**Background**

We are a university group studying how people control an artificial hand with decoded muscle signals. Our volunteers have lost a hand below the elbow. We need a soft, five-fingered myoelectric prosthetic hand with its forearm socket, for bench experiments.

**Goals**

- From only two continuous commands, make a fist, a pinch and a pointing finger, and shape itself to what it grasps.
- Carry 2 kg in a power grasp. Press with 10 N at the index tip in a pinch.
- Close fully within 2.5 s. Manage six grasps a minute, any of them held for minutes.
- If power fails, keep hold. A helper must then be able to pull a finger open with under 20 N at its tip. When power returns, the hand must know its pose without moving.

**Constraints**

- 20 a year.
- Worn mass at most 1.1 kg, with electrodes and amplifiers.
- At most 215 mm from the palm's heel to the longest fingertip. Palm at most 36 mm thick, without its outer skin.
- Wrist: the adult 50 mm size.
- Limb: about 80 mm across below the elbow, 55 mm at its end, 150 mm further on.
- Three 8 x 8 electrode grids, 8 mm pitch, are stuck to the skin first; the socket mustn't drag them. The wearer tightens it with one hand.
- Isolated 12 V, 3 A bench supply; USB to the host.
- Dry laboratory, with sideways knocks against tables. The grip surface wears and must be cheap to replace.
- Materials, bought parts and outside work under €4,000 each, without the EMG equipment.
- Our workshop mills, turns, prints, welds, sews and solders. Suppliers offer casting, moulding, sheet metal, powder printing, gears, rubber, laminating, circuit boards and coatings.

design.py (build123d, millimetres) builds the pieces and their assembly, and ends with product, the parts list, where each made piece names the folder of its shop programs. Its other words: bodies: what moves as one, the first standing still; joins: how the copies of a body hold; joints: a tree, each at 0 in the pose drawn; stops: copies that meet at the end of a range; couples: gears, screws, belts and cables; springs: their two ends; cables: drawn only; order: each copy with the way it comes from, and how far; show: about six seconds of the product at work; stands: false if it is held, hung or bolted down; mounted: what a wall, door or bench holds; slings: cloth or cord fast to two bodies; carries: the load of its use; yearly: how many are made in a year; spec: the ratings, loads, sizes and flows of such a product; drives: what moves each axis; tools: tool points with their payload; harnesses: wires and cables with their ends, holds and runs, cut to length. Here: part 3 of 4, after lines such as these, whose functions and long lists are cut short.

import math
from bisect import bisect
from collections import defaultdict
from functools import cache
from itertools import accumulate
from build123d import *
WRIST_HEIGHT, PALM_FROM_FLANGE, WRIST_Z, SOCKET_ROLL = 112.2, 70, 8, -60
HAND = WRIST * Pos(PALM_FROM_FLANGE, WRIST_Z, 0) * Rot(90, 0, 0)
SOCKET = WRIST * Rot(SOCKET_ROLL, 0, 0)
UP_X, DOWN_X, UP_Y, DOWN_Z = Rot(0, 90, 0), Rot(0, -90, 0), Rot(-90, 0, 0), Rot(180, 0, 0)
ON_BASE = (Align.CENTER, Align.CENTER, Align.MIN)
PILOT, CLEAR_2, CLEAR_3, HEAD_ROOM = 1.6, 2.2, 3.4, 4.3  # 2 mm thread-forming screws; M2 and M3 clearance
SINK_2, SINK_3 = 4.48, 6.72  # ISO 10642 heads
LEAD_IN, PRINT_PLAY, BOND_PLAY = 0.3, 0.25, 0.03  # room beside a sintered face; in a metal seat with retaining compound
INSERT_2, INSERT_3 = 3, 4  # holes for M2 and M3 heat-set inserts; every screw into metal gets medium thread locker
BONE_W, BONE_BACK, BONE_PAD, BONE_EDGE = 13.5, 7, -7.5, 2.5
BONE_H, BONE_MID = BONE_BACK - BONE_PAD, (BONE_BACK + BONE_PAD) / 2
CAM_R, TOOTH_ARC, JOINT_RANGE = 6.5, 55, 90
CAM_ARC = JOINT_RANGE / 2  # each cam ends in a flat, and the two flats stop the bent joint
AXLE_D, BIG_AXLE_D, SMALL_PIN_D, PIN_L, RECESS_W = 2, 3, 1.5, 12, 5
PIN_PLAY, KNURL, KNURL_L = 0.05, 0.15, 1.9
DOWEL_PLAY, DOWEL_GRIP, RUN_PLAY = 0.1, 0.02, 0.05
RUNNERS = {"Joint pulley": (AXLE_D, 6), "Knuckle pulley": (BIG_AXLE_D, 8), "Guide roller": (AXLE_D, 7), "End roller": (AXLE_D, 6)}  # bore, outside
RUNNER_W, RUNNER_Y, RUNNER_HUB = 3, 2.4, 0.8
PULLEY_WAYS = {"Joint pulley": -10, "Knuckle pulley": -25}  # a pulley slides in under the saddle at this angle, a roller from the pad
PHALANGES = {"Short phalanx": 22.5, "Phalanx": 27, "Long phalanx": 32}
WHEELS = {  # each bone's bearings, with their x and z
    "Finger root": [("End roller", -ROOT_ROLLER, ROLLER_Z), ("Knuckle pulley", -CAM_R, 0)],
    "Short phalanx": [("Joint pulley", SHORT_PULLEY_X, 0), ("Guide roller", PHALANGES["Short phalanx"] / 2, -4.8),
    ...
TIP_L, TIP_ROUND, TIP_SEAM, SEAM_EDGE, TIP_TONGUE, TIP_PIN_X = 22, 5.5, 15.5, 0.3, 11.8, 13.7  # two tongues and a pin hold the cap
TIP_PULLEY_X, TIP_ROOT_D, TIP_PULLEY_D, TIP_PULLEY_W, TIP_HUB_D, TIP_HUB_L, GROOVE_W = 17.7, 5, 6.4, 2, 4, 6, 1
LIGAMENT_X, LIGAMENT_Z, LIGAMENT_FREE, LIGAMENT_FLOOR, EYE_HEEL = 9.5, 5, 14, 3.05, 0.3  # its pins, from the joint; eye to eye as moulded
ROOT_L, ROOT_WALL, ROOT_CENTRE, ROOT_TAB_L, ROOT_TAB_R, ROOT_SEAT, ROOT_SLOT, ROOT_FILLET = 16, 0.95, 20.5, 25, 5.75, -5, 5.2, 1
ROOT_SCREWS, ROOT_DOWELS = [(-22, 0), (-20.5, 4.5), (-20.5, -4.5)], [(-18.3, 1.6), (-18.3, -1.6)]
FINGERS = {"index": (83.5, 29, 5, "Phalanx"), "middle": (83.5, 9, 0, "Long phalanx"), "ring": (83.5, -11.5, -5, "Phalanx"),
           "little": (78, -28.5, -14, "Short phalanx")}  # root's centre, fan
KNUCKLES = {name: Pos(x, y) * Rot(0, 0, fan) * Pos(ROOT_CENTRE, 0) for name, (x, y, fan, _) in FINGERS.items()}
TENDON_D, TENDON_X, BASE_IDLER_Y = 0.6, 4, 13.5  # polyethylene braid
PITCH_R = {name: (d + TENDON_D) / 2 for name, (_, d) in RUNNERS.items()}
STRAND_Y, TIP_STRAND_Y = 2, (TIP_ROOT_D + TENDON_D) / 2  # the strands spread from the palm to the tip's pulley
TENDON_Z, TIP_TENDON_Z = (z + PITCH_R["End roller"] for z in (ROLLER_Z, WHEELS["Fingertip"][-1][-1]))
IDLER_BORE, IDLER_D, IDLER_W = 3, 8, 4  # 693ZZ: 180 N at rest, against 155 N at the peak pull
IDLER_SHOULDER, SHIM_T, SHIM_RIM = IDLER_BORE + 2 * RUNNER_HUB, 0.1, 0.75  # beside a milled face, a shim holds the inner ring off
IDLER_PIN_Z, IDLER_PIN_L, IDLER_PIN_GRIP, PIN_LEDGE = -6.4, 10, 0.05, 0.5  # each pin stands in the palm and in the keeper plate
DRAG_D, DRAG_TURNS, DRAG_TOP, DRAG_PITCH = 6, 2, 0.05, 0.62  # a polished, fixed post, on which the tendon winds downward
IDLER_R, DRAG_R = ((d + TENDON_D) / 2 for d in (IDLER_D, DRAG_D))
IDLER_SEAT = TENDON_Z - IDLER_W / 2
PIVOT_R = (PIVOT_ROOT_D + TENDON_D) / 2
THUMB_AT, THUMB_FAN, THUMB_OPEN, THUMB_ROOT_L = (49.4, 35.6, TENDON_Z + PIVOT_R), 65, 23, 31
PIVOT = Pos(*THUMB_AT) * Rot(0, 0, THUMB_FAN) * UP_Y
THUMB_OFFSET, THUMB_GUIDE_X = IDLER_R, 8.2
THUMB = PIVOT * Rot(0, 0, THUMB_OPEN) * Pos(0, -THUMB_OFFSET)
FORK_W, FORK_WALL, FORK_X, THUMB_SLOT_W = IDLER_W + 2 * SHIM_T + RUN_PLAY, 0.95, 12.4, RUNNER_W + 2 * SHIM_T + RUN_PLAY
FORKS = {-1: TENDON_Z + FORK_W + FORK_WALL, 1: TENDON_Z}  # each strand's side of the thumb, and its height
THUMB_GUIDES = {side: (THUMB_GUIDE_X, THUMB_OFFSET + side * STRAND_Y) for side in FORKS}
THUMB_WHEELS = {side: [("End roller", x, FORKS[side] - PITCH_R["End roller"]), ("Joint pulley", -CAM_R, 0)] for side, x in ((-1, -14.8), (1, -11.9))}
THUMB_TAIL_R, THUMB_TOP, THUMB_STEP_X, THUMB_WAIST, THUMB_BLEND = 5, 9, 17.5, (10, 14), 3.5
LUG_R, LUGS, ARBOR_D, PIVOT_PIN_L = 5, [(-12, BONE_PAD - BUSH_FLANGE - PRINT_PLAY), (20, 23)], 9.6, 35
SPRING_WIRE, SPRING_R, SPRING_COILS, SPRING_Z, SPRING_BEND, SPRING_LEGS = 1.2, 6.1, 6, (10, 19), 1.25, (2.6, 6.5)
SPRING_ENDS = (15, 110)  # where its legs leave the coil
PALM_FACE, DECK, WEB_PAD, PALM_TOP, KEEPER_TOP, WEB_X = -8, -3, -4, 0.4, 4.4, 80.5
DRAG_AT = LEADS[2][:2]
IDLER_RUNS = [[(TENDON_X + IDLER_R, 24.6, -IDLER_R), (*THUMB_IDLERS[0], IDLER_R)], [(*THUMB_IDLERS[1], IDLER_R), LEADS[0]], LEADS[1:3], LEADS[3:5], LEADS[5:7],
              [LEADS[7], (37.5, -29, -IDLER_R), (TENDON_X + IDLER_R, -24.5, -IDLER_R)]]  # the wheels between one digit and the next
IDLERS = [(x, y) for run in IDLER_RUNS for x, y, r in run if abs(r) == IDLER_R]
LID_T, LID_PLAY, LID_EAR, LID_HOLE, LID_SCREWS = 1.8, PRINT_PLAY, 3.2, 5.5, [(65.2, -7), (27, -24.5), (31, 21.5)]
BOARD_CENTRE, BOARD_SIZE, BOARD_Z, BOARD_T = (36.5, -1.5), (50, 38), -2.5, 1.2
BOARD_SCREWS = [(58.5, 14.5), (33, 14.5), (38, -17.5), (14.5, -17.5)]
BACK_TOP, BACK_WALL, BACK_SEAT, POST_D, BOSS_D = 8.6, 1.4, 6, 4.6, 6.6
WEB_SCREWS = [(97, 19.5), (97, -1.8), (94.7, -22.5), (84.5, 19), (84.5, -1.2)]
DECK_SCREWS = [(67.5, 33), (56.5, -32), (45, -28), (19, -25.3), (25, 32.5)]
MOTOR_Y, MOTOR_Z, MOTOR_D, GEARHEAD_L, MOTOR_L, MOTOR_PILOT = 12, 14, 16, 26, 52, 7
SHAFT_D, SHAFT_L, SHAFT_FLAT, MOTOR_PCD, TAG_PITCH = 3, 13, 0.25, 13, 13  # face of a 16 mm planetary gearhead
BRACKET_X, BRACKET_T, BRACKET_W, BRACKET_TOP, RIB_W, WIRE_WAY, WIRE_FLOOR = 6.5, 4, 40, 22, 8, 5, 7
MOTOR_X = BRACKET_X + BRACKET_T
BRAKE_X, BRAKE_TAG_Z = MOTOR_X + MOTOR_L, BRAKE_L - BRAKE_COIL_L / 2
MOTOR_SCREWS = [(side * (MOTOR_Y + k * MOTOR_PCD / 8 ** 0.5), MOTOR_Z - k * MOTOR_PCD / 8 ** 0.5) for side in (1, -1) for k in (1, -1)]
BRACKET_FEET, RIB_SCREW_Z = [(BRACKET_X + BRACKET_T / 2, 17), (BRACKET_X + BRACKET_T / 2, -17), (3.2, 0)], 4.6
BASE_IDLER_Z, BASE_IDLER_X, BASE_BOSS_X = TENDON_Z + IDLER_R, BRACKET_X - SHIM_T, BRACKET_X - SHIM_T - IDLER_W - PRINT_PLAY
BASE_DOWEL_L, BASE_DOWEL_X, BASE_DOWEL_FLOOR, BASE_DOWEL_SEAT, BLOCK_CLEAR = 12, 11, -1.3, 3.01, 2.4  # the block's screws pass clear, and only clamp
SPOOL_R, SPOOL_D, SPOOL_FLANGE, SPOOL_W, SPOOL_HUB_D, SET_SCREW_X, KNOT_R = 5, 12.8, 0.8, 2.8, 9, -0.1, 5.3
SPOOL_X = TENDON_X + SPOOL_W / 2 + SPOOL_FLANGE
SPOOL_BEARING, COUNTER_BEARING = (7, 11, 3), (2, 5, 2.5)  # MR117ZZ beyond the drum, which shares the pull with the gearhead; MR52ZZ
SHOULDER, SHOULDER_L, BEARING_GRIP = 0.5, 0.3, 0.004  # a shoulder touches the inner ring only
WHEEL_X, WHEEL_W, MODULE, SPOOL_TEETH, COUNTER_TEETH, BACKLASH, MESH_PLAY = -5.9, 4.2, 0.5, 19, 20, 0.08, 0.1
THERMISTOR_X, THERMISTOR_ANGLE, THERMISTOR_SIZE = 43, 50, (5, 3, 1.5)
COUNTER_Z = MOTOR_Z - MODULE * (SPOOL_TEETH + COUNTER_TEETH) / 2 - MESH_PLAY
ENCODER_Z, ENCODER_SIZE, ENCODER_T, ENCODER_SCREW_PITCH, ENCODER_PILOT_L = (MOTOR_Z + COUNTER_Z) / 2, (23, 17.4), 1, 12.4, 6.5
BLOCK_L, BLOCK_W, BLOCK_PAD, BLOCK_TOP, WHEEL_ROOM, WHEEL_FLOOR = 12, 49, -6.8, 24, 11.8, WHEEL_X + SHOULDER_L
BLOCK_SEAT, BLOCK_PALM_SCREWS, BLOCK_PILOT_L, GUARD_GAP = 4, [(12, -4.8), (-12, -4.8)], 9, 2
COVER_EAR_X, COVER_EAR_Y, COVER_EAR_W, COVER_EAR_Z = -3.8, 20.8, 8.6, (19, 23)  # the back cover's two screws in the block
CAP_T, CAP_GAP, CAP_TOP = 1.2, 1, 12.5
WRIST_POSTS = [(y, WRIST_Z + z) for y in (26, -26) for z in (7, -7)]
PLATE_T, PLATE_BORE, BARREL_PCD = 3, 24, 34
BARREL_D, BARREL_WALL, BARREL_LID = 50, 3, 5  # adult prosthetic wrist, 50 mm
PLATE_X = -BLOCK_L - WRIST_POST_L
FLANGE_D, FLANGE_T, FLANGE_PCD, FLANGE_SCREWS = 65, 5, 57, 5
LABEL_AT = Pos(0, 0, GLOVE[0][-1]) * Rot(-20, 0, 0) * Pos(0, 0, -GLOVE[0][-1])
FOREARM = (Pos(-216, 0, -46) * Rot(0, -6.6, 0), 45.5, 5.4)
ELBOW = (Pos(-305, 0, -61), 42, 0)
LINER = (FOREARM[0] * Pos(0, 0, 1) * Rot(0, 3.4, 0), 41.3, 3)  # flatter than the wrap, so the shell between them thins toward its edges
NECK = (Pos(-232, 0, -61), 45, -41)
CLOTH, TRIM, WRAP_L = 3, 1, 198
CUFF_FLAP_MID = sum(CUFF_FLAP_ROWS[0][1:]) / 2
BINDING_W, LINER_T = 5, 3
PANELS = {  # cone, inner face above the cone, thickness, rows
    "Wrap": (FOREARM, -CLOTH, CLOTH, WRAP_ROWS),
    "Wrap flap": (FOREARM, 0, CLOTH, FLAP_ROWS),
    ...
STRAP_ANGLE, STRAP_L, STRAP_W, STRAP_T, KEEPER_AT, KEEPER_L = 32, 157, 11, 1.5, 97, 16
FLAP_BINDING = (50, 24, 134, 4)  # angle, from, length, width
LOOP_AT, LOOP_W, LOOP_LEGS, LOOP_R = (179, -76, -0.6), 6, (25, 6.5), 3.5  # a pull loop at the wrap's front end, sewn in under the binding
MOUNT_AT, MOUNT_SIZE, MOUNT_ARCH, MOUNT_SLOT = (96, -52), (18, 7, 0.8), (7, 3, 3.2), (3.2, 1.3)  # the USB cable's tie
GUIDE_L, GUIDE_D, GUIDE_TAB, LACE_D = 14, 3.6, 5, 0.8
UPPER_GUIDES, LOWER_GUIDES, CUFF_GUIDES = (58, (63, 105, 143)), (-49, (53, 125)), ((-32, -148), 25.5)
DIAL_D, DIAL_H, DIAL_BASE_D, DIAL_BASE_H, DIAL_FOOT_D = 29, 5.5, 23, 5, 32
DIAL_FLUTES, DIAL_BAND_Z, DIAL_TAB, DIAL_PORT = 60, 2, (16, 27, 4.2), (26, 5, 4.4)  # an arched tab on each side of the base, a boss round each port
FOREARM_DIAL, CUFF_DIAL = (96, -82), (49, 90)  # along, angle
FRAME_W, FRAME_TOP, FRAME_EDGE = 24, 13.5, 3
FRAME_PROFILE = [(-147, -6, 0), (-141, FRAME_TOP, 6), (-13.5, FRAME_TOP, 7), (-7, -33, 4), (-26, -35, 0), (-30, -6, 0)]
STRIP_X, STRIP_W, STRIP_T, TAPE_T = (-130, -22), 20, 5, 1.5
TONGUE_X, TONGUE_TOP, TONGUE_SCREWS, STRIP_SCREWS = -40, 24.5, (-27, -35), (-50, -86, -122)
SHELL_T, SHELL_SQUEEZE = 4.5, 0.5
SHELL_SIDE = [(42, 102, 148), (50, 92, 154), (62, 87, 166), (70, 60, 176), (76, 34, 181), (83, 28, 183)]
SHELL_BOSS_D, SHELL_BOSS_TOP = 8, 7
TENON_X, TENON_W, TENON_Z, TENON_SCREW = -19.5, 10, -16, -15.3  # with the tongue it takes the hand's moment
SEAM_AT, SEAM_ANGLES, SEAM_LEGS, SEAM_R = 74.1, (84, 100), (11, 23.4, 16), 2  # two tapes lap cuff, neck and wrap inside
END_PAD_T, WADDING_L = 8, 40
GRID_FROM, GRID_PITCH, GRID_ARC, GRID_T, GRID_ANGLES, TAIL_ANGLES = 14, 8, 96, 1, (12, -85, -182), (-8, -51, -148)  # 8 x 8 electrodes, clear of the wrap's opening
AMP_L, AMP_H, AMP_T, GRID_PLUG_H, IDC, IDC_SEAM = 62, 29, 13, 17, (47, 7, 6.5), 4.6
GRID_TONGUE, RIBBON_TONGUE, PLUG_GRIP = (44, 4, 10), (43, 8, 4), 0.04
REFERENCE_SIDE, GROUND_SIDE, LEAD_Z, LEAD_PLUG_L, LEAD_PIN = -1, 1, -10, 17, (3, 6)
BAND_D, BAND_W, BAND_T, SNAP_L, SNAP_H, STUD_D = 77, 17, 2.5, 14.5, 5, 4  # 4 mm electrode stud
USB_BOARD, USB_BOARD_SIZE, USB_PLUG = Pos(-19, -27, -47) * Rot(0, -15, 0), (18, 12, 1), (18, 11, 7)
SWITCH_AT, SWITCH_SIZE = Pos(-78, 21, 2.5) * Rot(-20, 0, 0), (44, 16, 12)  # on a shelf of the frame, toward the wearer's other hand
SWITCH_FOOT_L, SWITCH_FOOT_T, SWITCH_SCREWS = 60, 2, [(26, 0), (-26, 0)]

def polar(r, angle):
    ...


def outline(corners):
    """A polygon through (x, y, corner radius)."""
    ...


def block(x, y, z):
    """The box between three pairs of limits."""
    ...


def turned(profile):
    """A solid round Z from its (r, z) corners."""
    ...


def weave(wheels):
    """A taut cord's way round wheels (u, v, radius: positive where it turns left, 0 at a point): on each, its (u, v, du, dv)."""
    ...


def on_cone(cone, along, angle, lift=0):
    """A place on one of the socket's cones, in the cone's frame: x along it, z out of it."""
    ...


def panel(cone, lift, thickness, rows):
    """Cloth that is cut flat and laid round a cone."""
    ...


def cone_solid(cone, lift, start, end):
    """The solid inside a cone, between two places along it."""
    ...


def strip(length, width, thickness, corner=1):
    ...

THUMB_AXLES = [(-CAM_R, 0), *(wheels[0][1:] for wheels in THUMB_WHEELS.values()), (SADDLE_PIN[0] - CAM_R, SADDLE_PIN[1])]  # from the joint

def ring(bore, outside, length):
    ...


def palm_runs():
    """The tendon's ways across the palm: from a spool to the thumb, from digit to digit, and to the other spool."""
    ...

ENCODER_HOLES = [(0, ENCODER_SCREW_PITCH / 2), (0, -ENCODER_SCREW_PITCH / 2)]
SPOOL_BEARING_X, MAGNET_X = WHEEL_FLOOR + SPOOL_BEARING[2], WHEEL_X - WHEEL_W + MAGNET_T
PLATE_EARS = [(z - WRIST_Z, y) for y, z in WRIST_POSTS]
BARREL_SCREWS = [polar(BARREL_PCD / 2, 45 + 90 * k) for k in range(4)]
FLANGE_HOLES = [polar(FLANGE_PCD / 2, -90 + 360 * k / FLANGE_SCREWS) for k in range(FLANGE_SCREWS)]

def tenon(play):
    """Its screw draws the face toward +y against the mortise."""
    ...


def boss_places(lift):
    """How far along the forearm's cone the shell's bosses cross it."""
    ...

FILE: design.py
def make_flap_front_binding():
    return panel(*PANELS["Flap front binding"])


def make_guide_tape():
    return panel(*PANELS["Guide tape"])


def make_lace_stay():
    return panel(*PANELS["Lace stay"])


def make_cuff():
    return panel(*PANELS["Cuff"])


def make_cuff_rear_binding():
    return panel(*PANELS["Cuff rear binding"])


def make_cuff_front_binding():
    return panel(*PANELS["Cuff front binding"])


def make_cuff_flap():
    return panel(*PANELS["Cuff flap"])


def make_cuff_flap_binding():
    return panel(*PANELS["Cuff flap binding"])


def make_dial_pad():
    return panel(*PANELS["Dial pad"])


def make_neck():
    return panel(*PANELS["Neck"])


def make_strap():
    return strip(STRAP_L, STRAP_W, STRAP_T)


def make_strap_keeper():
    return strip(KEEPER_L, STRAP_W + 1, TRIM)


def make_seam_tape():
    """The origin lies on its upper face, at the first bend."""
    (x, z), heel = polar(SEAM_LEGS[1], -NECK[2]), TRIM * math.tan(math.radians(-NECK[2] / 2))
    start, end = -SEAM_LEGS[0], x + SEAM_LEGS[2]
    side = [(start, 0, 0), (0, 0, SEAM_R), (x, z, SEAM_R + TRIM), (end, z, 0),
            (end, z - TRIM, 0), (x + heel, z - TRIM, SEAM_R), (heel, -TRIM, SEAM_R + TRIM), (start, -TRIM, 0)]
    with BuildPart() as part:
        extrude(Plane.XZ * outline(side), STRAP_W / 2, both=True)
    return part.part

def make_pull_loop():
    """The origin lies on the sewn face, at the long leg's end."""
    with BuildPart() as part:
        with BuildSketch(Plane.XZ):
            with Locations((LOOP_LEGS[0], -LOOP_R)):
                Circle(LOOP_R + TRIM)
                Circle(LOOP_R, mode=Mode.SUBTRACT)
            split(bisect_by=Plane.YZ.offset(LOOP_LEGS[0]))
            for leg, z in zip(LOOP_LEGS, (0, -2 * LOOP_R - TRIM)):
                with Locations((LOOP_LEGS[0], z)):
                    Rectangle(leg, TRIM, align=(Align.MAX, Align.MIN))
        extrude(amount=LOOP_W / 2, both=True)
    return part.part


def make_tie_mount():
    with BuildPart() as part:
        with BuildSketch():
            RectangleRounded(*MOUNT_SIZE[:2], 2)
        extrude(amount=MOUNT_SIZE[2])
        Box(*MOUNT_ARCH, align=ON_BASE)
        with Locations((0, 0, MOUNT_SIZE[2])):
            Box(MOUNT_SLOT[0], MOUNT_SIZE[1], MOUNT_SLOT[1], align=ON_BASE, mode=Mode.SUBTRACT)
    return part.part


def make_flap_binding():
    return strip(*FLAP_BINDING[2:], TRIM)


END_PAD_X, _, END_PAD_R = on_cone(FOREARM, WRAP_L, 90, -CLOTH).position
WADDING_AT = FOREARM[0] * Pos(END_PAD_X - 0.5 - END_PAD_T, 0) * DOWN_X


def make_end_pad():
    with BuildPart() as part:
        Cylinder(END_PAD_R + 0.4, END_PAD_T, align=ON_BASE)
    return part.part


def make_wadding():
    """A soft ball, pressed flat against the end pad and the liner."""
    with BuildPart() as part:
        with BuildSketch(Plane.XZ):
            add(outline([(0, 0, 0), (END_PAD_R - 1, 0, 8), (END_PAD_R + 1.5, 15, 5), (END_PAD_R - 2, 19, 1), (END_PAD_R + 2.5, 23, 5),
                         (END_PAD_R + 3, WADDING_L, 9), (0, WADDING_L, 0)]))
        revolve(axis=Axis.Z)
        add(WADDING_AT.inverse() * LINER[0] * cone_solid(LINER, -LINER_T, 0, WRAP_L), mode=Mode.INTERSECT)
    return part.part


def make_socket_frame():
    with BuildPart() as part:
        extrude(Plane.XZ * outline(FRAME_PROFILE), FRAME_W / 2, both=True)
        fillet(part.edges().filter_by(Plane.XZ), FRAME_EDGE)
        with BuildSketch(Plane(SWITCH_AT)):  # the switch's shelf
            with Locations((0, SWITCH_SIZE[1] / 2)):
                RectangleRounded(SWITCH_FOOT_L, FRAME_W, 4, align=(Align.CENTER, Align.MAX))
        extrude(amount=-5)
        add(FOREARM[0] * cone_solid(FOREARM, CLOTH, 0, WRAP_L - 0.5), mode=Mode.SUBTRACT)
        with Locations(*[SWITCH_AT * Pos(*p) for p in SWITCH_SCREWS]):
            Hole(INSERT_2 / 2, 6)
        with Locations(*[(x, 0, FRAME_TOP) for x in TONGUE_SCREWS]):
            Hole(INSERT_3 / 2, 12)
        with Locations(*[Pos(x, 0) * DOWN_Z for x in STRIP_SCREWS]):
            CounterBoreHole(CLEAR_3 / 2, SHELL_BOSS_D / 2 + PRINT_PLAY, SHELL_BOSS_TOP)
        add(tenon(PRINT_PLAY), mode=Mode.SUBTRACT)
        with Locations(Pos(TENON_SCREW, FRAME_W / 2, TENON_Z) * UP_Y):
            CounterSinkHole(CLEAR_3 / 2, SINK_3 / 2, FRAME_W / 2, 90)
    return part.part


def make_shell_liner():
    return panel(*PANELS["Shell liner"])


def make_inner_shell():
    lift = SHELL_SQUEEZE - CLOTH
    with BuildPart() as part:
        add(FOREARM[0] * panel(FOREARM, lift - SHELL_T, SHELL_T, SHELL_SIDE + [(180 - a, *ends) for a, *ends in SHELL_SIDE[::-1]]))
        add(LINER[0] * cone_solid(LINER, 0, 0, WRAP_L), mode=Mode.SUBTRACT)
        for x, s in zip(STRIP_SCREWS, boss_places(lift - TRIM)):
            foot = (FOREARM[0] * on_cone(FOREARM, s, 90, lift - TRIM)).position.Z
            with Locations((x, 0, foot)):
                Cylinder(SHELL_BOSS_D / 2, SHELL_BOSS_TOP - foot, align=ON_BASE)
        chamfer(part.edges().filter_by(GeomType.CIRCLE).group_by(Axis.Z)[-1], LEAD_IN)
        with Locations(*[(x, 0, SHELL_BOSS_TOP) for x in STRIP_SCREWS]):
            Hole(INSERT_3 / 2, 6.5)
    return part.part


def make_strut():
    with BuildPart() as part:
        add(block(STRIP_X, (-STRIP_W / 2, STRIP_W / 2), (0, STRIP_T)))
        with Locations(*[(x, 0) for x in TONGUE_SCREWS]):
            Hole(CLEAR_3 / 2)
        with Locations(*[(x, 0, STRIP_T) for x in STRIP_SCREWS]):
            CounterSinkHole(CLEAR_3 / 2, SINK_3 / 2, counter_sink_angle=90)
    return part.part


def make_lace_guide():
    """A webbing loop along X, with its tab toward +y."""
    with BuildPart() as part:
        with BuildSketch(Plane.YZ):
            Polygon((0, 0), (GUIDE_TAB, 0), (GUIDE_TAB, 1), (0, GUIDE_D - 0.4), align=None)
            with Locations((0, GUIDE_D / 2 - 0.1)):
                Circle(GUIDE_D / 2)
                Circle(1.1, mode=Mode.SUBTRACT)
        extrude(amount=GUIDE_L / 2, both=True)
    return part.part


def make_dial_base():
    with BuildPart() as part:
        with BuildSketch(Plane.XZ):
            Ellipse(DIAL_TAB[0] / 2, DIAL_TAB[2])
            split(bisect_by=Plane.XZ, keep=Keep.BOTTOM)
        extrude(amount=DIAL_TAB[1] / 2, both=True)
        with BuildSketch():
            RectangleRounded(*DIAL_PORT[:2], 1)
        extrude(amount=DIAL_PORT[2])
        add(turned([(0, 0), (DIAL_FOOT_D / 2, 0), (DIAL_FOOT_D / 2, 0.8), (DIAL_BASE_D / 2 + 1, 1.6), (DIAL_BASE_D / 2, DIAL_BASE_H), (0, DIAL_BASE_H)]))
        with Locations((0, 0, DIAL_BASE_H)):
            Hole(8, DIAL_BASE_H - 1)
        with Locations(Pos(0, 0, 2.6) * UP_X):  # the lace's two ports
            Hole(0.9)
    return part.part


def make_dial_knob():
    with BuildPart() as part:
        add(turned([(0, -3.8), (7.9, -3.8), (7.9, 0.1), (DIAL_D / 2 - 1, 0.1), (DIAL_D / 2, 1), (DIAL_D / 2, DIAL_H - 1.8), (DIAL_D / 2 - 2, DIAL_H - 0.5),
                    (9, DIAL_H), (8.5, DIAL_H - 0.4), (0, DIAL_H - 0.4)]))
        add(Pos(0, 0, DIAL_BAND_Z) * ring(DIAL_D - 1, DIAL_D + 1, 0.5), mode=Mode.SUBTRACT)
        with Locations((0, 0, DIAL_BAND_Z)), PolarLocations(DIAL_D / 2 + 0.15, DIAL_FLUTES):
            Cylinder(0.5, DIAL_H, align=ON_BASE, mode=Mode.SUBTRACT)
    return part.part


def make_electrode_grid():
    with BuildPart() as part:
        add(panel(FOREARM, -CLOTH - GRID_T, GRID_T, [(a, GRID_FROM, GRID_FROM + 8.5 * GRID_PITCH) for a in (-GRID_ARC / 2, GRID_ARC / 2)]))
        rows = [GRID_FROM + (k + 0.75) * GRID_PITCH for k in range(8)]
        with Locations(*[on_cone(FOREARM, s, math.degrees((k - 3.5) * GRID_PITCH / on_cone(FOREARM, s, 90).position.Z), -CLOTH - GRID_T) for s in rows for k in range(8)]):
            Cylinder(1.5, GRID_T, mode=Mode.SUBTRACT)  # a well of paste over each electrode
    return part.part


AMP_TOP = (AMP_H - GRID_PLUG_H) / 2
IDC_Z = AMP_TOP - AMP_H + 6


def make_amplifier():
    with BuildPart() as part:
        bottom = AMP_TOP - AMP_H
        extrude(Plane.XZ * outline([(-AMP_L / 2, bottom, 4), (AMP_L / 2, bottom, 4), (AMP_L / 2, AMP_TOP, 0), (-AMP_L / 2, AMP_TOP, 0)]), AMP_T / 2, both=True)
        fillet([e for e in part.edges().filter_by(Plane.XZ) if e.center().Z < AMP_TOP - 1], 1.5)
        with Locations((0, 0, AMP_TOP)):  # the grid's socket
            Box(*GRID_TONGUE, mode=Mode.SUBTRACT)
        with Locations((0, -AMP_T / 2, IDC_Z)):  # the ribbon's socket
            Box(*RIBBON_TONGUE, mode=Mode.SUBTRACT)
        with Locations(*[Pos(side * AMP_L / 2, 0, LEAD_Z) * Rot(0, 90 * side, 0) for side in (1, -1)]):  # reference and ground
            Hole((LEAD_PIN[0] - PLUG_GRIP) / 2, LEAD_PIN[1])
    return part.part


def make_grid_plug():
    with BuildPart() as part:
        Box(AMP_L, AMP_T, GRID_PLUG_H, align=ON_BASE)
        fillet([e for e in part.edges() if e.center().Z > 1], 1.5)
        Box(*[v + PLUG_GRIP for v in GRID_TONGUE])
    return part.part


def make_ribbon_plug():
    with BuildPart() as part:
        Box(*IDC, align=(Align.CENTER, Align.MAX, Align.CENTER))
        chamfer(part.edges().group_by(Axis.Y)[0], 0.6)
        with Locations((0, -IDC[1], 0)):
            Box(IDC[0] - 6, 1.2, 2.5, mode=Mode.SUBTRACT)
        with BuildSketch(Plane.XZ.offset(IDC_SEAM)):  # the seam of its cap
            Rectangle(IDC[0] + 1, IDC[2] + 1)
            Rectangle(IDC[0] - 0.6, IDC[2] - 0.6, mode=Mode.SUBTRACT)
        extrude(amount=0.4, mode=Mode.SUBTRACT)
        Box(*[v + PLUG_GRIP for v in RIBBON_TONGUE])
    return part.part


def make_arm_band():
    with BuildPart() as part:
        Cylinder(BAND_D / 2, BAND_W)
        Hole(BAND_D / 2 - BAND_T)
        fillet(part.edges().filter_by(GeomType.CIRCLE), 1)
        with Locations(Pos(BAND_D / 2 + 1, 0) * UP_X):
            Cylinder(STUD_D / 2, 4)
    return part.part


def make_lead_plug():
    return turned([(0, -LEAD_PIN[1]), (LEAD_PIN[0] / 2, -LEAD_PIN[1]), (LEAD_PIN[0] / 2, 0), (2.8, 0), (2.8, 11), (1.4, LEAD_PLUG_L), (0, LEAD_PLUG_L)])


def make_band_snap():
    with BuildPart() as part:
        with BuildSketch():
            Circle(5)
            SlotOverall(SNAP_L, 5, align=(Align.MIN, Align.CENTER))
        extrude(amount=SNAP_H)
        fillet(part.edges().group_by(Axis.Z)[-1], 1.2)
        Cylinder((STUD_D - PLUG_GRIP) / 2, 3, align=ON_BASE, mode=Mode.SUBTRACT)
    return part.part


def make_usb_plug():
    """Along -X, from its shoulder."""
    with BuildPart() as part:
        Box(*USB_PLUG, align=(Align.MAX, Align.CENTER, Align.CENTER))
        fillet(part.edges().filter_by(Axis.X), 2)
        with Locations(Pos(-USB_PLUG[0], 0) * DOWN_X):
            Cylinder(2.3, 8, align=ON_BASE)
            with Locations(*[(0, 0, 1 + 2.4 * k) for k in range(3)]):
                Cylinder(3, 1.4, align=ON_BASE)
    return part.part


def make_power_switch():
    with BuildPart() as part:
        Box(*SWITCH_SIZE, align=ON_BASE)
        fillet(part.edges().filter_by(Axis.Z), 4)
        fillet(part.edges().group_by(Axis.Z)[-1], 2)
        with Locations(Pos(4, 0, SWITCH_SIZE[2]) * Rot(0, 10, 0)):
            Box(14, 8, 4)
        with Locations((4, 0, SWITCH_SIZE[2])), GridLocations(0, 10.5, 1, 2):  # a guard on each side of the rocker
            Box(18, 1.2, 4, align=ON_BASE)
        with BuildSketch():
            RectangleRounded(SWITCH_FOOT_L, SWITCH_SIZE[1], 4)
            with Locations(*SWITCH_SCREWS):
                Circle(CLEAR_2 / 2, mode=Mode.SUBTRACT)
        extrude(amount=SWITCH_FOOT_T)
        with Locations(Pos(-SWITCH_SIZE[0] / 2, 0, SWITCH_SIZE[2] / 2) * UP_X):  # 5.5 x 2.1 barrel socket
            add(ring(2, 5.7, 9.5), mode=Mode.SUBTRACT)
        with Locations((SWITCH_SIZE[0] / 2, 0, SWITCH_SIZE[2] / 2)):  # JST XH, two ways
            Box(10.4, 7.5, 5.9, mode=Mode.SUBTRACT)
    return part.part


# ================================================================ standard parts
def cross_screw(profile):
    with BuildPart() as part:
        add(turned(profile))
        with Locations((0, 0, profile[-1][1])), PolarLocations(0, 2, angular_range=180):
            Box(2, 0.5, 1.7, mode=Mode.SUBTRACT)
    return part.part


def tapping_screw(length):
    return cross_screw([(0, -length), (0.2, -length), (1, 1.6 - length), (1, 0), (1.9, 0), (1.9, 0.95), (1.3, 1.65), (0, 1.65)])


def pan_screw(length):
    return cross_screw([(0, -length), (0.75, -length), (1, 0.25 - length), (1, 0), (2, 0), (2, 0.7), (1.2, 1.6), (0, 1.6)])


def socket_screw(d, length, head, top, key):
    """head: the (r, z) corners from the shank to the top face."""
    with BuildPart() as part:
        add(turned([(0, -length), (0.4 * d, -length), (d / 2, 0.1 * d - length), *head, (0, top)]))
        with BuildSketch(Plane.XY.offset(top)):
            RegularPolygon(key / 2, 6, major_radius=False)
        extrude(amount=-0.44 * d, mode=Mode.SUBTRACT)
    return part.part


def countersunk_screw(d, length):
    return socket_screw(d, length, [(d / 2, -0.62 * d), (1.12 * d, 0)], 0, 0.65 * d)


def cap_screw(d, length, head_d):
    return socket_screw(d, length, [(d / 2, 0), (head_d / 2, 0), (head_d / 2, 0.9 * d), (0.46 * head_d, d)], d, d - 0.5)


def dowel(d, length, edge=0.15):
    with BuildPart() as part:
        Cylinder(d / 2, length, align=ON_BASE)
        chamfer(part.edges().filter_by(GeomType.CIRCLE), edge)
    return part.part


def knurled_pin(d, length):
    r, crest, edge = d / 2, (d + KNURL) / 2, 0.15
    return turned([(0, 0), (r - edge, 0), (r, edge), (r, length - KNURL_L), (crest, length - KNURL_L + edge), (crest, length), (0, length)])


def insert(d, length):
    return turned([(d / 2, -length), (d / 2 + 0.5, -length), (d / 2 + 0.5, 0), (d / 2, 0)])


def inner_ring(bore, _, width):
    return ring(bore, bore + 2 * SHOULDER, width)


def outer_ring(bore, outside, width):
    with BuildPart() as part:
        add(ring(bore + 2 * SHOULDER + RUN_PLAY, outside, width))
        with Locations((0, 0, 0), (0, 0, width)):  # shields
            Cylinder(outside / 2 - SHOULDER, 0.4, mode=Mode.SUBTRACT)
    return part.part


def bearing(bore, outside, width=RUNNER_W):
    with BuildPart() as part:
        add(ring(bore, outside, width))
        with Locations((0, 0, 0), (0, 0, width - 0.2)):  # shields
            add(ring(bore + 2 * RUNNER_HUB, outside - 2 * SHOULDER, 0.2), mode=Mode.SUBTRACT)
    return part.part


def shim(bore):
    return ring(bore + RUN_PLAY, bore + 2 * SHIM_RIM, SHIM_T)


def make_thumb_spring():
    """From the leg that is bent outward under the thumb's pin, clockwise, to the leg on the palm."""
    turns, height = SPRING_COILS + (SPRING_ENDS[0] - SPRING_ENDS[1]) % 360 / 360, SPRING_Z[1] - SPRING_Z[0]
    outward = Vector(polar(1, SPRING_ENDS[0]))
    with BuildPart() as part:
        with BuildLine() as coil:
            Helix(height / turns, height, SPRING_R, (0, 0, SPRING_Z[0]), lefthand=True)
        wire = coil.edges()[0].rotate(Axis.Z, SPRING_ENDS[0])
        with BuildSketch(Plane(wire @ 0, z_dir=wire % 0)):
            Circle(SPRING_WIRE / 2)
        sweep(path=wire, is_frenet=True)
        ends = lambda: part.faces().filter_by(GeomType.PLANE).sort_by(Axis.Z)
        revolve(ends()[0], Axis(wire @ 0 + outward * SPRING_BEND, outward.cross(wire % 0)), 90)
        for end, leg in zip(ends(), SPRING_LEGS):
            extrude(end, leg)
    return part.part


# ================================================================ where each copy stands, what holds it, and when it goes in
places, bodies = defaultdict(list), defaultdict(list, palm=[])
joins, joints, couples, slings, springs, stops, order, cables = ([] for _ in range(8))


def spot(at, x=0, y=0, z=0):
    return [round(v, 3) for v in (at * Pos(x, y, z)).position]


def way(at, x=0, y=0, z=0):
    return [round(v, 5) for v in (at * Pos(x, y, z)).position - at.position]


def copy(piece, at, body="palm", **held):
    """One more copy of a piece; held: a kind of join, and the copy that it is joined to."""
    places[piece].append(at)
    name = f"{piece}-{len(places[piece])}"
    bodies[body].append(name)
    joins.extend([name, other, kind] for kind, other in held.items())
    return name


def fit(steps, piece, at, body="palm", come=None, travel=25, **held):
    """A copy that is put in at the next step, along its own z unless come says otherwise."""
    name = copy(piece, at, body, **held)
    steps.append({"put": [name], "from": come or way(at, z=1), "travel": travel} if steps else {"put": [name]})
    return name


def fit_all(steps, piece, frames, body="palm", travel=25, **held):
    """Copies that go in side by side, along their z."""
    names = [copy(piece, at, body, **held) for at in frames]
    steps.append({"put": names, "from": way(frames[0], z=1), "travel": travel})
    return names


def fit_group(steps, name, its_steps, come, travel=30):
    steps += [{"group": name, "steps": its_steps}, {"put": ["@" + name], "from": come, "travel": travel}]


# Both strands pass every joint at its pulleys' radius: a lever of 8.6, 7.6 and 6.6 mm from knuckle to tip. About 20 N closes a digit.
# Each digit passes on 0.88 of the pull: 60 N at both spools leaves 55 N in thumb and little finger, 48 in index and ring, 42 in the middle.
# For an empty fist the little-side spool winds on by a turn, which draws the index in ahead of the thumb.
SPOOLS = {"thumb-side spool": (1, ("thumb", "index")), "little-side spool": (-1, ("middle", "ring", "little"))}  # side, digits that it closes
DIGIT_WHEELS = {"thumb": THUMB_WHEELS[1] + WHEELS["Phalanx"] + WHEELS["Fingertip"],
                **{name: WHEELS["Finger root"] + 2 * WHEELS[piece] + WHEELS["Fingertip"] for name, (*_, piece) in FINGERS.items()}}
LEVERS = {name: [PITCH_R[wheel] for wheel, *_ in wheels if wheel in PULLEY_WAYS] + [2 * PIVOT_R] * (name == "thumb") for name, wheels in DIGIT_WHEELS.items()}
SPOOL_RANGE = {spool: round(sum(sum(LEVERS[name]) for name in names) * JOINT_RANGE / SPOOL_R) for spool, (_, names) in SPOOLS.items()}
glove = []


def pulled(joint, digit_name, angle):
    spool = next(spool for spool, (_, names) in SPOOLS.items() if digit_name in names)
    couples.append({"follows": joint, "drive": spool, "ratio": angle / SPOOL_RANGE[spool], "cable": True})


def reverse(points):
    return [[body, at, [-v for v in heading]] for body, at, heading in points[::-1]]


def fit_bone(steps, piece, at, body):
    """A sintered bone with its bearings and their pins."""
    name = fit(steps, piece, at, body)
    for k, (wheel, x, z) in enumerate(WHEELS[piece]):
        ahead, down = polar(1, PULLEY_WAYS.get(wheel, -90))
        for y in (RUNNER_Y, -RUNNER_Y):
            fit(steps, wheel, at * Pos(x, y - RUNNER_W / 2, z) * UP_Y, body, way(at, ahead if k else -ahead, 0, down), 20)
        fit(steps, "Axle pin" if RUNNERS[wheel][0] == AXLE_D else "Knuckle pin", at * Pos(x, -PIN_L / 2, z) * UP_Y, body, press=name)
    return name


def digit(name, knuckle, piece, root, root_body, steps):
    """The bones beyond a root, with their pulleys, ligaments and lengths of glove. Gives the tendon's way out at +y, and back."""
    length, thumb = PHALANGES[piece], name == "thumb"
    words = ("base", "tip") if thumb else ("knuckle", "middle", "tip")
    count = len(words) - 1
    owners = [root_body] + [f"{name} phalanx {k + 1}" for k in range(count + 1)]
    back, bones, wheels = way(knuckle, z=1), [root], []
    for k, kind in enumerate([piece] * count + ["Fingertip"], 1):
        at, last, owner, own = knuckle * Pos((k - 1) * length, 0), k > count, owners[k], []
        bones.append(fit_bone(own, kind, at, owner))
        wheels += [(owner, wheel, (k - 1) * length + x, z) for wheel, x, z in WHEELS[kind]]
        sleeve = "Glove " + ("thumb " if thumb else "") + ("tip" if last else piece.lower().replace("phalanx", "sleeve"))
        glove.append(copy(sleeve, HAND * THUMB if thumb and not last else at, owner, press=bones[k]))
        if last:
            cap_steps, tip = [], at * Pos(TIP_PULLEY_X, 0)
            cap = fit(cap_steps, "Tip cap", at, owner)
            fit(cap_steps, "Tip pulley", tip * Pos(0, 0, TIP_TENDON_Z - TIP_HUB_L / 2), owner, way(at, x=-1))
            fit(cap_steps, "Axle pin", tip * Pos(0, 0, BONE_MID - PIN_L / 2), owner, press=cap)
            fit_group(own, name + " cap", cap_steps, way(at, x=1), 15)
            fit(own, "Small pin", at * Pos(TIP_PIN_X, -PIN_L / 2, LIGAMENT_Z) * UP_Y, owner, press=bones[k])
        fit_group(steps, owner, own, way(at, x=1), 15)
        # A rolling joint has no pin: ligaments and tendon press the cams together, the teeth guide them, the shoulders stop them when straight.
        joint, link = f"{name} {words[k - 1]}", f"{name} {words[k - 1]} ligaments"
        pins = (-LIGAMENT_X, LIGAMENT_X)
        soft = [fit(steps, "Thumb ligament" if thumb else "Ligament", at * Pos(0, y, LIGAMENT_Z) * UP_Y, link, back) for y in (RUNNER_Y, -RUNNER_Y)]
        for x, j in zip(pins, (k - 1, k)):
            fit(steps, "Small pin", at * Pos(x, -PIN_L / 2, LIGAMENT_Z) * UP_Y, owners[j], press=bones[j])
        fold = (f"Glove {joint} fold", HAND * THUMB) if thumb else (f"Glove {name} web", HAND) if k == 1 else ("Glove fold", at)
        glove.append(copy(*fold, link))
        slings.append([glove[-1], owners[k - 1], owner])
        for part, y in zip(soft, (RUNNER_Y, -RUNNER_Y)):
            springs.append({"copy": part, "from": [owners[k - 1], spot(at, pins[0], y, LIGAMENT_Z)], "to": [owner, spot(at, pins[1], y, LIGAMENT_Z)]})
        for word, on, moves, x in (("", owners[k - 1], link, -CAM_R), (" roll", link, owner, CAM_R)):
            joints.append({"name": joint + word, "type": "hinge", "on": on, "moves": moves, "at": spot(at, x), "axis": way(at, y=1), "range": [0, CAM_ARC]})
        pulled(joint, name, CAM_ARC)
        stops.extend({"joint": joint, "at": angle, "between": [bones[k], bones[k - 1]]} for angle in (0, CAM_ARC))
        couples.append({"follows": joint + " roll", "drive": joint, "ratio": 1, "between": [bones[k], bones[k - 1]]})
    end = count * length + TIP_PULLEY_X

    def strand(side):
        start, height, first = (THUMB_GUIDE_X - THUMB_ROOT_L, FORKS[side], THUMB_WHEELS[side]) if thumb else (-ROOT_TAB_L, TENDON_Z, WHEELS["Finger root"])
        run, points = [(root_body, *wheel) for wheel in first] + wheels, []
        spans = iter((f"{name} {word} ligaments", k, shift) for word in words for k, shift in ((-1, 1.5), (0, -1.5)))
        ways = weave([(start, height, 0), *[(x, z, PITCH_R[wheel] * (1 if wheel in PULLEY_WAYS else -1)) for _, wheel, x, z in run], (end, TIP_TENDON_Z, 0)])
        for (owner, wheel, *_), on_wheel in zip(run, ways[1:]):
            on_wheel = [(owner, *point) for point in on_wheel]
            if wheel in PULLEY_WAYS:  # across a joint it turns with the ligaments
                link, k, shift = next(spans)
                _, u, v, du, dv = on_wheel[k]
                on_wheel[k] = (link, u + shift * du, v + shift * dv, du, dv)
            points += on_wheel
        spread = (TIP_STRAND_Y - STRAND_Y) / (end - start)
        return [[body, spot(knuckle, u, side * (STRAND_Y + spread * (u - start)), v), way(knuckle, du, 0, dv)]
                for body, u, v, du, dv in [*points, (owners[-1], end, TIP_TENDON_Z, 1, 0)]]

    return strand(1) + [[owners[-1], spot(knuckle, end + TIP_STRAND_Y, 0, TIP_TENDON_Z), way(knuckle, y=-1)]] + reverse(strand(-1))


# ---------------------------------------------------------------- palm, thumb and fingers
BACK, TIPWARD, WRISTWARD = way(HAND, z=1), way(HAND, x=1), way(HAND, x=-1)
palm = fit(order, "Palm frame", HAND)
fit_all(order, "Insert M2", [HAND * Pos(x, y, PALM_FACE + LID_T) * DOWN_Z for x, y in LID_SCREWS]
        + [HAND * Pos(x, y, BOARD_Z + BOARD_T) * DOWN_Z for x, y in BOARD_SCREWS]
        + [HAND * at * Pos(x, y, PALM_FACE) * DOWN_Z for at in KNUCKLES.values() for x, y in ROOT_SCREWS], press=palm)
fit_all(order, "Long insert M2", [HAND * Pos(x, y, PALM_TOP) for x, y in WEB_SCREWS + DECK_SCREWS], press=palm)
fit_all(order, "Idler pin", [HAND * Pos(x, y, IDLER_PIN_Z) for x, y in IDLERS], press=palm)
fit(order, "Drag post", HAND * Pos(*DRAG_AT, IDLER_PIN_Z + IDLER_PIN_L) * DOWN_Z, come=BACK, press=palm)

steps, pivot, thumb_at = [], HAND * PIVOT, HAND * THUMB
thumb_root, thumb_base = fit(steps, "Thumb root", thumb_at, "thumb root"), thumb_at * Pos(THUMB_ROOT_L, 0)


def fit_shimmed(piece, its_shim, at, width, come):
    """A bearing between two shims in a slot of the thumb's root."""
    for part, z in ((its_shim, -width / 2 - SHIM_T), (piece, -width / 2), (its_shim, width / 2)):
        fit(steps, part, at * Pos(0, 0, z), "thumb root", come)


for at in (thumb_at * Pos(0, THUMB_OFFSET, BONE_PAD), thumb_at * Pos(0, THUMB_OFFSET, THUMB_TOP) * DOWN_Z):
    fit(steps, "Thumb bush", at, "thumb root", way(at, z=-1), press=thumb_root)
for side, height in FORKS.items():
    fit_shimmed("Idler", "Shim 3", thumb_at * Pos(*THUMB_GUIDES[side], height), IDLER_W, way(thumb_at, y=1))
    for wheel, x, z in THUMB_WHEELS[side]:
        fit_shimmed(wheel, "Shim 2", thumb_base * Pos(x, side * RUNNER_Y, z) * UP_Y, RUNNER_W, way(thumb_at, x=1))
# Each guide's pin ends in the wall between the forks.
fit(steps, "Idler pin", thumb_at * Pos(*THUMB_GUIDES[1], FORKS[-1] - FORK_W / 2) * DOWN_Z, "thumb root", press=thumb_root)
fit(steps, "Spring pin", thumb_at * Pos(*THUMB_GUIDES[-1], FORKS[1] + FORK_W / 2), "thumb root", press=thumb_root)
fit_all(steps, "Axle pin", [thumb_base * Pos(x, -PIN_L / 2, z) * UP_Y for x, z in THUMB_AXLES], "thumb root", press=thumb_root)
glove.append(copy("Glove root sleeve", thumb_at, "thumb root", press=thumb_root))
joints.append({"name": "thumb abduction", "type": "hinge", "on": "palm", "moves": "thumb root", "at": spot(pivot), "axis": way(pivot, z=1), "range": [0, JOINT_RANGE]})
pulled("thumb abduction", "thumb", JOINT_RANGE)
stops.extend({"joint": "thumb abduction", "at": angle, "between": [thumb_root, palm]} for angle in (0, JOINT_RANGE))
loops = [digit("thumb", thumb_base, "Phalanx", thumb_root, "thumb root", steps)]
thumb_spring = copy("Thumb spring", pivot)
springs.append({"copy": thumb_spring, "from": ["palm", spot(pivot * Rot(0, 0, SPRING_ENDS[1]), SPRING_R, -SPRING_LEGS[1], SPRING_Z[1])],
                "to": ["thumb root", spot(pivot * Rot(0, 0, SPRING_ENDS[0]), SPRING_R + SPRING_BEND + SPRING_LEGS[0], SPRING_BEND, SPRING_Z[0])]})
order.append({"put": [thumb_spring], "path": [way(pivot, z=-11), way(pivot, y=-20)]})
fit_group(order, "thumb", steps, way(pivot, x=1))
for z in FORKS.values():
    fit(order, "Pivot pulley", pivot * Pos(0, 0, z - IDLER_W / 2), come=BACK)
fit(order, "Pivot pin", pivot * Pos(0, 0, LUGS[0][0]), travel=40, press=palm)

for name, at in KNUCKLES.items():
    steps, at = [], HAND * at
    fit_all(order, "Root dowel", [at * Pos(x, y, PALM_FACE) for x, y in ROOT_DOWELS], glue=palm)
    loops.append(digit(name, at, FINGERS[name][3], fit_bone(steps, "Finger root", at, "palm"), "palm", steps))
    fit_group(order, name + " finger", steps, BACK)
    fit(order, "Screw M2x5", at * Pos(*ROOT_SCREWS[0], DECK))
for x, y in IDLERS:
    fit(order, "Idler", HAND * Pos(x, y, IDLER_SEAT))
# The tendon is threaded before its track is covered. Its two ends wait in the bay for the spools.
fit(order, "Keeper plate", HAND, travel=40)
fit_all(order, "Screw M2x12", [HAND * at * Pos(x, y, KEEPER_TOP) for at in KNUCKLES.values() for x, y in ROOT_SCREWS[1:]])
control_board = fit(order, "Control board", HAND * Pos(*BOARD_CENTRE, BOARD_Z), come=way(HAND, z=-1))
board_screws = fit_all(order, "Pan screw M2x4", [HAND * Pos(x, y, BOARD_Z) * DOWN_Z for x, y in BOARD_SCREWS])

# ---------------------------------------------------------------- the two drives
steps, drives, brakes, thermistors, spool_wheels = [], [], [], [], {}
bracket = fit(steps, "Motor bracket", HAND)

for name, (side, _) in SPOOLS.items():
    axis = lambda x, z=MOTOR_Z: HAND * Pos(x, side * MOTOR_Y, z) * DOWN_X
    motor = [copy("Gearmotor", axis(MOTOR_X)), copy("Gearmotor shaft", axis(MOTOR_X), name)]
    on_cap = HAND * Pos(BRAKE_X, side * MOTOR_Y, MOTOR_Z) * UP_X * Rot(0, 0, -90 * side)
    brakes.append((copy("Gearmotor brake", on_cap), on_cap))
    steps.append({"put": [*motor, brakes[-1][0]], "from": TIPWARD, "travel": 20})
    on_can = HAND * Pos(THERMISTOR_X, side * MOTOR_Y, MOTOR_Z) * Rot(side * (90 - THERMISTOR_ANGLE), 0, 0)
    thermistors.append((fit(steps, "Thermistor", on_can, glue=motor[0]), on_can))
    fit_all(steps, "Screw M2x6", [HAND * Pos(BRACKET_X, y, z) * DOWN_X for y, z in MOTOR_SCREWS if y * side > 0])
    base_idler = lambda x: HAND * Pos(x, side * BASE_IDLER_Y, BASE_IDLER_Z) * DOWN_X
    fit(steps, "Base dowel", base_idler(BASE_DOWEL_X), press=bracket)
    fit(steps, "Shim 3", base_idler(BRACKET_X))
    fit(steps, "Idler", base_idler(BASE_IDLER_X))
    spool = fit(steps, "Spool", axis(SPOOL_X), name)
    fit(steps, "Set screw", HAND * Pos(SET_SCREW_X, side * MOTOR_Y, MOTOR_Z + SHAFT_D / 2 - SHAFT_FLAT + 3), name)
    rings = [copy("Spool bearing inner ring", axis(SPOOL_BEARING_X), name, press=spool), copy("Spool bearing outer ring", axis(SPOOL_BEARING_X))]
    steps.append({"put": rings, "from": WRISTWARD, "travel": 15})
    spool_wheels[name] = fit(steps, "Spool wheel", axis(WHEEL_X), name, glue=spool)
    fit(steps, "Magnet", axis(MAGNET_X), name, glue=spool_wheels[name])
    joints.insert(0, {"name": name, "type": "hinge", "on": "palm", "moves": name, "at": spot(axis(MOTOR_X)), "axis": way(HAND, x=-side), "range": [0, SPOOL_RANGE[name]]})
    # 5 mN m x 83 x 0.72; the peak is at the drivers' limit of 1 A
    drives.append({"joint": name, "by": motor, "rated": 0.3, "peak": 0.5, "speed": 720, "brake": True})
fit_group(order, "drives", steps, BACK, 40)
fit_all(order, "Screw M2x8", [HAND * Pos(x, y, PALM_FACE) * DOWN_Z for x, y in BRACKET_FEET])


# ---------------------------------------------------------------- the tendon: spool, thumb, index, middle, ring, little finger, spool
def from_spool(name, side):
    """From the knot, a spare turn on the drum, then under the idler at the palm's base."""
    at = HAND * Pos(0, side * MOTOR_Y, MOTOR_Z)
    points = [[name, spot(at, x, 0, KNOT_R), TIPWARD] for x in (1.2, 2.5)]
    for angle in (110, 145, *range(180, 541, 90)):
        y, z = polar(SPOOL_R, angle)
        x = TENDON_X - 1.2 * TENDON_D * (540 - angle) / 360
        points.append([name if angle < 360 else "palm", spot(at, x, side * y, z), way(at, 0, -side * z / SPOOL_R, y / SPOOL_R)])
    turn = weave([(0, 0, SPOOL_R), (BASE_IDLER_Y - MOTOR_Y, BASE_IDLER_Z - MOTOR_Z, IDLER_R), (10, TENDON_Z - MOTOR_Z, 0)])[1]
    return points + [["palm", spot(at, TENDON_X, side * u, v), way(at, 0, side * du, dv)] for u, v, du, dv in turn]


def over_pivot(side):
    guide, roller = (tuple((PIVOT.inverse() * THUMB * Pos(*at)).position)[:2] for at in (THUMB_GUIDES[side], (THUMB_ROOT_L, side * STRAND_Y)))
    _, on_pulley, on_guide, _ = weave([(-12, PIVOT_R, 0), (0, 0, -PIVOT_R), (*guide, IDLER_R), (*roller, 0)])
    return [[body, spot(pivot, u, v, FORKS[side]), way(pivot, du, dv)] for body, points in (("palm", on_pulley[:1]), ("thumb root", on_guide)) for u, v, du, dv in points]


def round_post(come, go):
    """Whole turns more than the bend needs, one under the other."""
    a, b = (math.degrees(math.atan2(dv, du)) for _, _, du, dv in (come, go))
    count = 4 * DRAG_TURNS + 1
    headings = [a + (360 * DRAG_TURNS + (b - a) % 360) * k / count for k in range(count + 1)]
    return [["palm", spot(HAND * Pos(*DRAG_AT), *polar(DRAG_R, h - 90), DRAG_TOP - DRAG_PITCH * (h - a) / 360), way(HAND, *polar(1, h))] for h in headings]


loops[0] = over_pivot(-1) + reverse(over_pivot(1) + loops[0])
ends = [from_spool(name, side) for name, (side, _) in SPOOLS.items()]
tendon = ends[0]
for run, ways, onward in zip(IDLER_RUNS, palm_runs(), loops + [reverse(ends[1])]):
    for wheel, points in zip(run, ways[1:]):
        tendon += round_post(points[0], points[-1]) if wheel[:2] == DRAG_AT else [["palm", spot(HAND, u, v, TENDON_Z), way(HAND, du, dv)] for u, v, du, dv in points]
    tendon += onward
cables.append({"d": TENDON_D, "finish": "white cord", "through": tendon})

# ---------------------------------------------------------------- encoders, covers, wrist and glove
steps = []
base_block = fit(steps, "Base block", HAND)
fit_all(steps, "Insert M3", [HAND * Pos(-BLOCK_L, y, z) * DOWN_X for y, z in WRIST_POSTS], press=base_block)
fit_all(steps, "Insert M3", [HAND * Pos(COVER_EAR_X, y, COVER_EAR_Z[0]) for y in (COVER_EAR_Y, -COVER_EAR_Y)], press=base_block)
fit_group(order, "base", steps, WRISTWARD)
fit_all(order, "Screw 2x12", [HAND * Pos(-BLOCK_SEAT, y, z) * DOWN_X for y, z in BLOCK_PALM_SCREWS])
fit(order, "Cap screw M2x8", HAND * Pos(-BLOCK_SEAT, 0, RIB_SCREW_Z) * DOWN_X)
for name, (side, _) in SPOOLS.items():
    steps, counter = [], name.replace("spool", "counter")
    axis = lambda x, z=COUNTER_Z: HAND * Pos(x, side * MOTOR_Y, z) * DOWN_X
    wheel = fit(steps, "Counter wheel", axis(WHEEL_X), counter)
    fit(steps, "Magnet", axis(MAGNET_X), counter, glue=wheel)
    seat = axis(WHEEL_FLOOR + COUNTER_BEARING[2])
    rings = [copy("Bearing outer ring", seat, glue=base_block), copy("Bearing inner ring", seat, counter, press=wheel)]
    steps.append({"put": rings, "from": TIPWARD, "travel": 10})
    fit_group(order, counter, steps, WRISTWARD)
    joints.append({"name": counter, "type": "hinge", "on": "palm", "moves": counter, "at": spot(axis(WHEEL_X)), "axis": way(HAND, x=-side)})
    couples.append({"follows": counter, "drive": name, "ratio": -SPOOL_TEETH / COUNTER_TEETH, "between": [wheel, spool_wheels[name]]})
    fit(order, "Encoder board", HAND * Pos(-BLOCK_L - ENCODER_T, side * MOTOR_Y, ENCODER_Z) * UP_X, come=WRISTWARD)
    fit(order, "Encoder cover", HAND * Pos(0, side * MOTOR_Y), come=WRISTWARD)
    encoder_screws = fit_all(order, "Screw 2x8", [axis(-BLOCK_L - ENCODER_T - CAP_GAP - CAP_T, ENCODER_Z) * Pos(*p) for p in ENCODER_HOLES])
fit(order, "Back cover", HAND, travel=40)
fit_all(order, "Pan screw M2x10", [HAND * Pos(x, y, BACK_SEAT) for x, y in WEB_SCREWS + DECK_SCREWS], travel=40)
fit_all(order, "Screw M3x8", [HAND * Pos(COVER_EAR_X, y, COVER_EAR_Z[1]) for y in (COVER_EAR_Y, -COVER_EAR_Y)])
fit(order, "Slotted cover", HAND * Pos(0, 0, PALM_FACE), come=way(HAND, z=-1))
fit_all(order, "Screw M2x5", [HAND * Pos(x, y, PALM_FACE) * DOWN_Z for x, y in LID_SCREWS])
order.append({"put": [copy("Wrist post", HAND * Pos(PLATE_X, y, z) * UP_X) for y, z in WRIST_POSTS], "from": WRISTWARD, "travel": 20})
plate = HAND * Pos(PLATE_X, 0, WRIST_Z) * DOWN_X
fit(order, "Wrist plate", plate)
fit_all(order, "Screw M3x20", [plate * Pos(x, y, PLATE_T) for x, y in PLATE_EARS])
barrel = fit(order, "Wrist barrel", SOCKET, come=WRISTWARD)
fit_all(order, "Cap screw M3x8", [plate * Pos(x, y, PLATE_T + BARREL_LID) for x, y in BARREL_SCREWS], travel=55)
glove += [copy("Glove label", HAND * LABEL_AT)] + [copy(piece, HAND) for piece in ("Glove body", "Glove hem", "Glove thenar")]
slings.append([glove[-1], "palm", "thumb root"])
order.append({"put": glove, "from": TIPWARD, "travel": 240})
steps = []
flange = fit(steps, "Socket flange", SOCKET)
fit(steps, "Insert M3", SOCKET * Pos(TENON_SCREW, TENON_W / 2, TENON_Z) * UP_Y, press=flange)
fit_group(order, "flange", steps, WRISTWARD)
fit_all(order, "Screw 2x12", [SOCKET * Pos(-FLANGE_T, y, z) * DOWN_X for y, z in FLANGE_HOLES], travel=45)  # their tips show beyond the flange


# ---------------------------------------------------------------- socket
def on_socket(cone, along, angle, lift=0):
    return SOCKET * cone[0] * on_cone(cone, along, angle, lift)


def sew(piece, onto):
    cone, _, _, rows = PANELS[piece]
    return fit(steps, piece, SOCKET * cone[0], come=way(on_socket(cone, 0, (rows[0][0] + rows[-1][0]) / 2), z=1), travel=100, sew=onto)


def dial(name, at, pad):
    parts = [copy("Dial base", at, sew=pad), copy("Dial knob", at * Pos(0, 0, DIAL_BASE_H), name)]
    steps.append({"put": parts, "from": way(at, z=1), "travel": 20})
    joints.append({"name": name, "type": "hinge", "on": "palm", "moves": name, "at": spot(at), "axis": way(at, z=1), "holds_by": parts})


def lace(cone, corners):
    """A lace through (along, angle, height above the cone), which follows the cone between them."""
    points = [corners[0]]
    for a, b in zip(corners, corners[1:]):
        count = 1 + int(abs(b[1] - a[1]) / 25)
        points += [[u + (v - u) * k / count for u, v in zip(a, b)] for k in range(1, count + 1)]
    at = [Vector(spot(on_socket(cone, *p))) for p in points]
    heads = [(b - a).normalized() for a, b in zip(at, at[1:])]
    return [["palm", list(p), list((a + b).normalized())] for p, a, b in zip(at, heads[:1] + heads, heads + heads[-1:])]


steps, forearm = [], SOCKET * FOREARM[0]
wrap = fit(steps, "Wrap", forearm)
strap = fit(steps, "Strap", on_socket(FOREARM, 0, STRAP_ANGLE, -0.2), sew=wrap)
fit(steps, "Strap keeper", on_socket(FOREARM, KEEPER_AT, STRAP_ANGLE, STRAP_T - 0.2), sew=strap)
pull_loop = fit(steps, "Pull loop", on_socket(FOREARM, *LOOP_AT), sew=wrap)
flap, stay, _, front_binding = (sew(piece, wrap) for piece in ("Wrap flap", "Lace stay", "Wrap binding", "Opening binding"))
joins.append([pull_loop, front_binding, "sew"])
mount_at = on_socket(FOREARM, *MOUNT_AT)
tie_mount = fit(steps, "Tie mount", mount_at, sew=wrap)
fit(steps, "Flap binding", on_socket(FOREARM, FLAP_BINDING[1], FLAP_BINDING[0], CLOTH), sew=flap)
guide_tape, *_ = (sew(piece, flap) for piece in ("Guide tape", "Flap rear binding", "Flap front binding"))
fit_all(steps, "Lace guide", [on_socket(FOREARM, s, UPPER_GUIDES[0], CLOTH + TRIM) for s in UPPER_GUIDES[1]], sew=guide_tape)
fit_all(steps, "Lace guide", [on_socket(FOREARM, s, LOWER_GUIDES[0]) * Rot(0, 0, 180) for s in LOWER_GUIDES[1]], sew=wrap)
end_pad = fit(steps, "End pad", forearm * Pos(END_PAD_X - 0.5, 0) * DOWN_X, travel=210, glue=wrap)
own = []
shell = fit(own, "Inner shell", SOCKET)
fit_all(own, "Insert M3", [SOCKET * Pos(x, 0, SHELL_BOSS_TOP) for x in STRIP_SCREWS], press=shell)
fit(own, "Shell liner", SOCKET * LINER[0], come=way(SOCKET, z=-1), glue=shell)
steps += [{"group": "shell", "steps": own}, {"put": ["@shell"], "path": [way(SOCKET, z=-15), way(forearm, x=-200)]}]
fit(steps, "Wadding", SOCKET * WADDING_AT, travel=210, glue=end_pad)
# The grids stick to the wearer's skin, and the wrap is laced over them.
grids = [fit(steps, "Electrode grid", forearm * Rot(-angle, 0, 0), come=way(forearm, x=-1), travel=100) for angle in GRID_ANGLES]
neck = sew("Neck", flap)
cuff_flap = sew("Cuff flap", neck)
for turn in (0, 180):
    fit(steps, "Cuff flap binding", SOCKET * ELBOW[0] * Pos(CUFF_FLAP_MID, 0) * Rot(0, 0, turn) * Pos(-CUFF_FLAP_MID, 0), sew=cuff_flap)
for at in [on_socket(ELBOW, SEAM_AT, angle) for angle in SEAM_ANGLES]:
    tape = fit(steps, "Seam tape", at, come=way(at, z=-1), travel=30, sew=neck)
    joins += [[tape, cuff_flap, "sew"], [tape, wrap, "sew"]]
cuff = sew("Cuff", cuff_flap)
for piece in ("Cuff rear binding", "Cuff front binding"):
    sew(piece, cuff)
for angle, turn in zip(CUFF_GUIDES[0], (180, 0)):
    fit(steps, "Lace guide", on_socket(ELBOW, CUFF_GUIDES[1], angle) * Rot(0, 0, turn), sew=cuff)
dial("forearm dial", on_socket(FOREARM, *FOREARM_DIAL, 2), stay)
dial("cuff dial", on_socket(ELBOW, *CUFF_DIAL, CLOTH + TRIM), sew("Dial pad", cuff_flap))
frame = fit(steps, "Socket frame", SOCKET, travel=60, glue=flap)
fit_all(steps, "Insert M3", [SOCKET * Pos(x, 0, FRAME_TOP) for x in TONGUE_SCREWS], press=frame)
switch_at = SOCKET * SWITCH_AT
fit_all(steps, "Insert M2", [switch_at * Pos(*p) for p in SWITCH_SCREWS], press=frame)
strut = fit(steps, "Strut", SOCKET * Pos(0, 0, FRAME_TOP))
fit_all(steps, "Screw M3x16", [SOCKET * Pos(x, 0, FRAME_TOP + STRIP_T) for x in STRIP_SCREWS])
fit(steps, "Hook tape", SOCKET * Pos(STRIP_X[0], 0, FRAME_TOP + STRIP_T), glue=strut)
fit_group(order, "socket", steps, WRISTWARD, 60)
fit_all(order, "Screw M3x16", [SOCKET * Pos(x, 0, TONGUE_TOP) for x in TONGUE_SCREWS])
fit(order, "Screw M3x12", SOCKET * Pos(TENON_SCREW, FRAME_W / 2, TENON_Z) * UP_Y)
power_switch = fit(order, "Power switch", switch_at)
fit_all(order, "Pan screw M2x5", [switch_at * Pos(x, y, SWITCH_FOOT_T) for x, y in SWITCH_SCREWS])


def through_guide(along, angle, lift, sign):
    return [(along + sign * k * GUIDE_L / 2, angle, lift + GUIDE_D / 2 - 0.1) for k in (-1.1, -0.7, 0.7, 1.1)]


def over_flap(k, sign):
    along = UPPER_GUIDES[1][k]
    return [(along - sign * 11, 44, 5), *through_guide(along, UPPER_GUIDES[0], CLOTH + TRIM, sign), (along + sign * 11, 44, 5)]
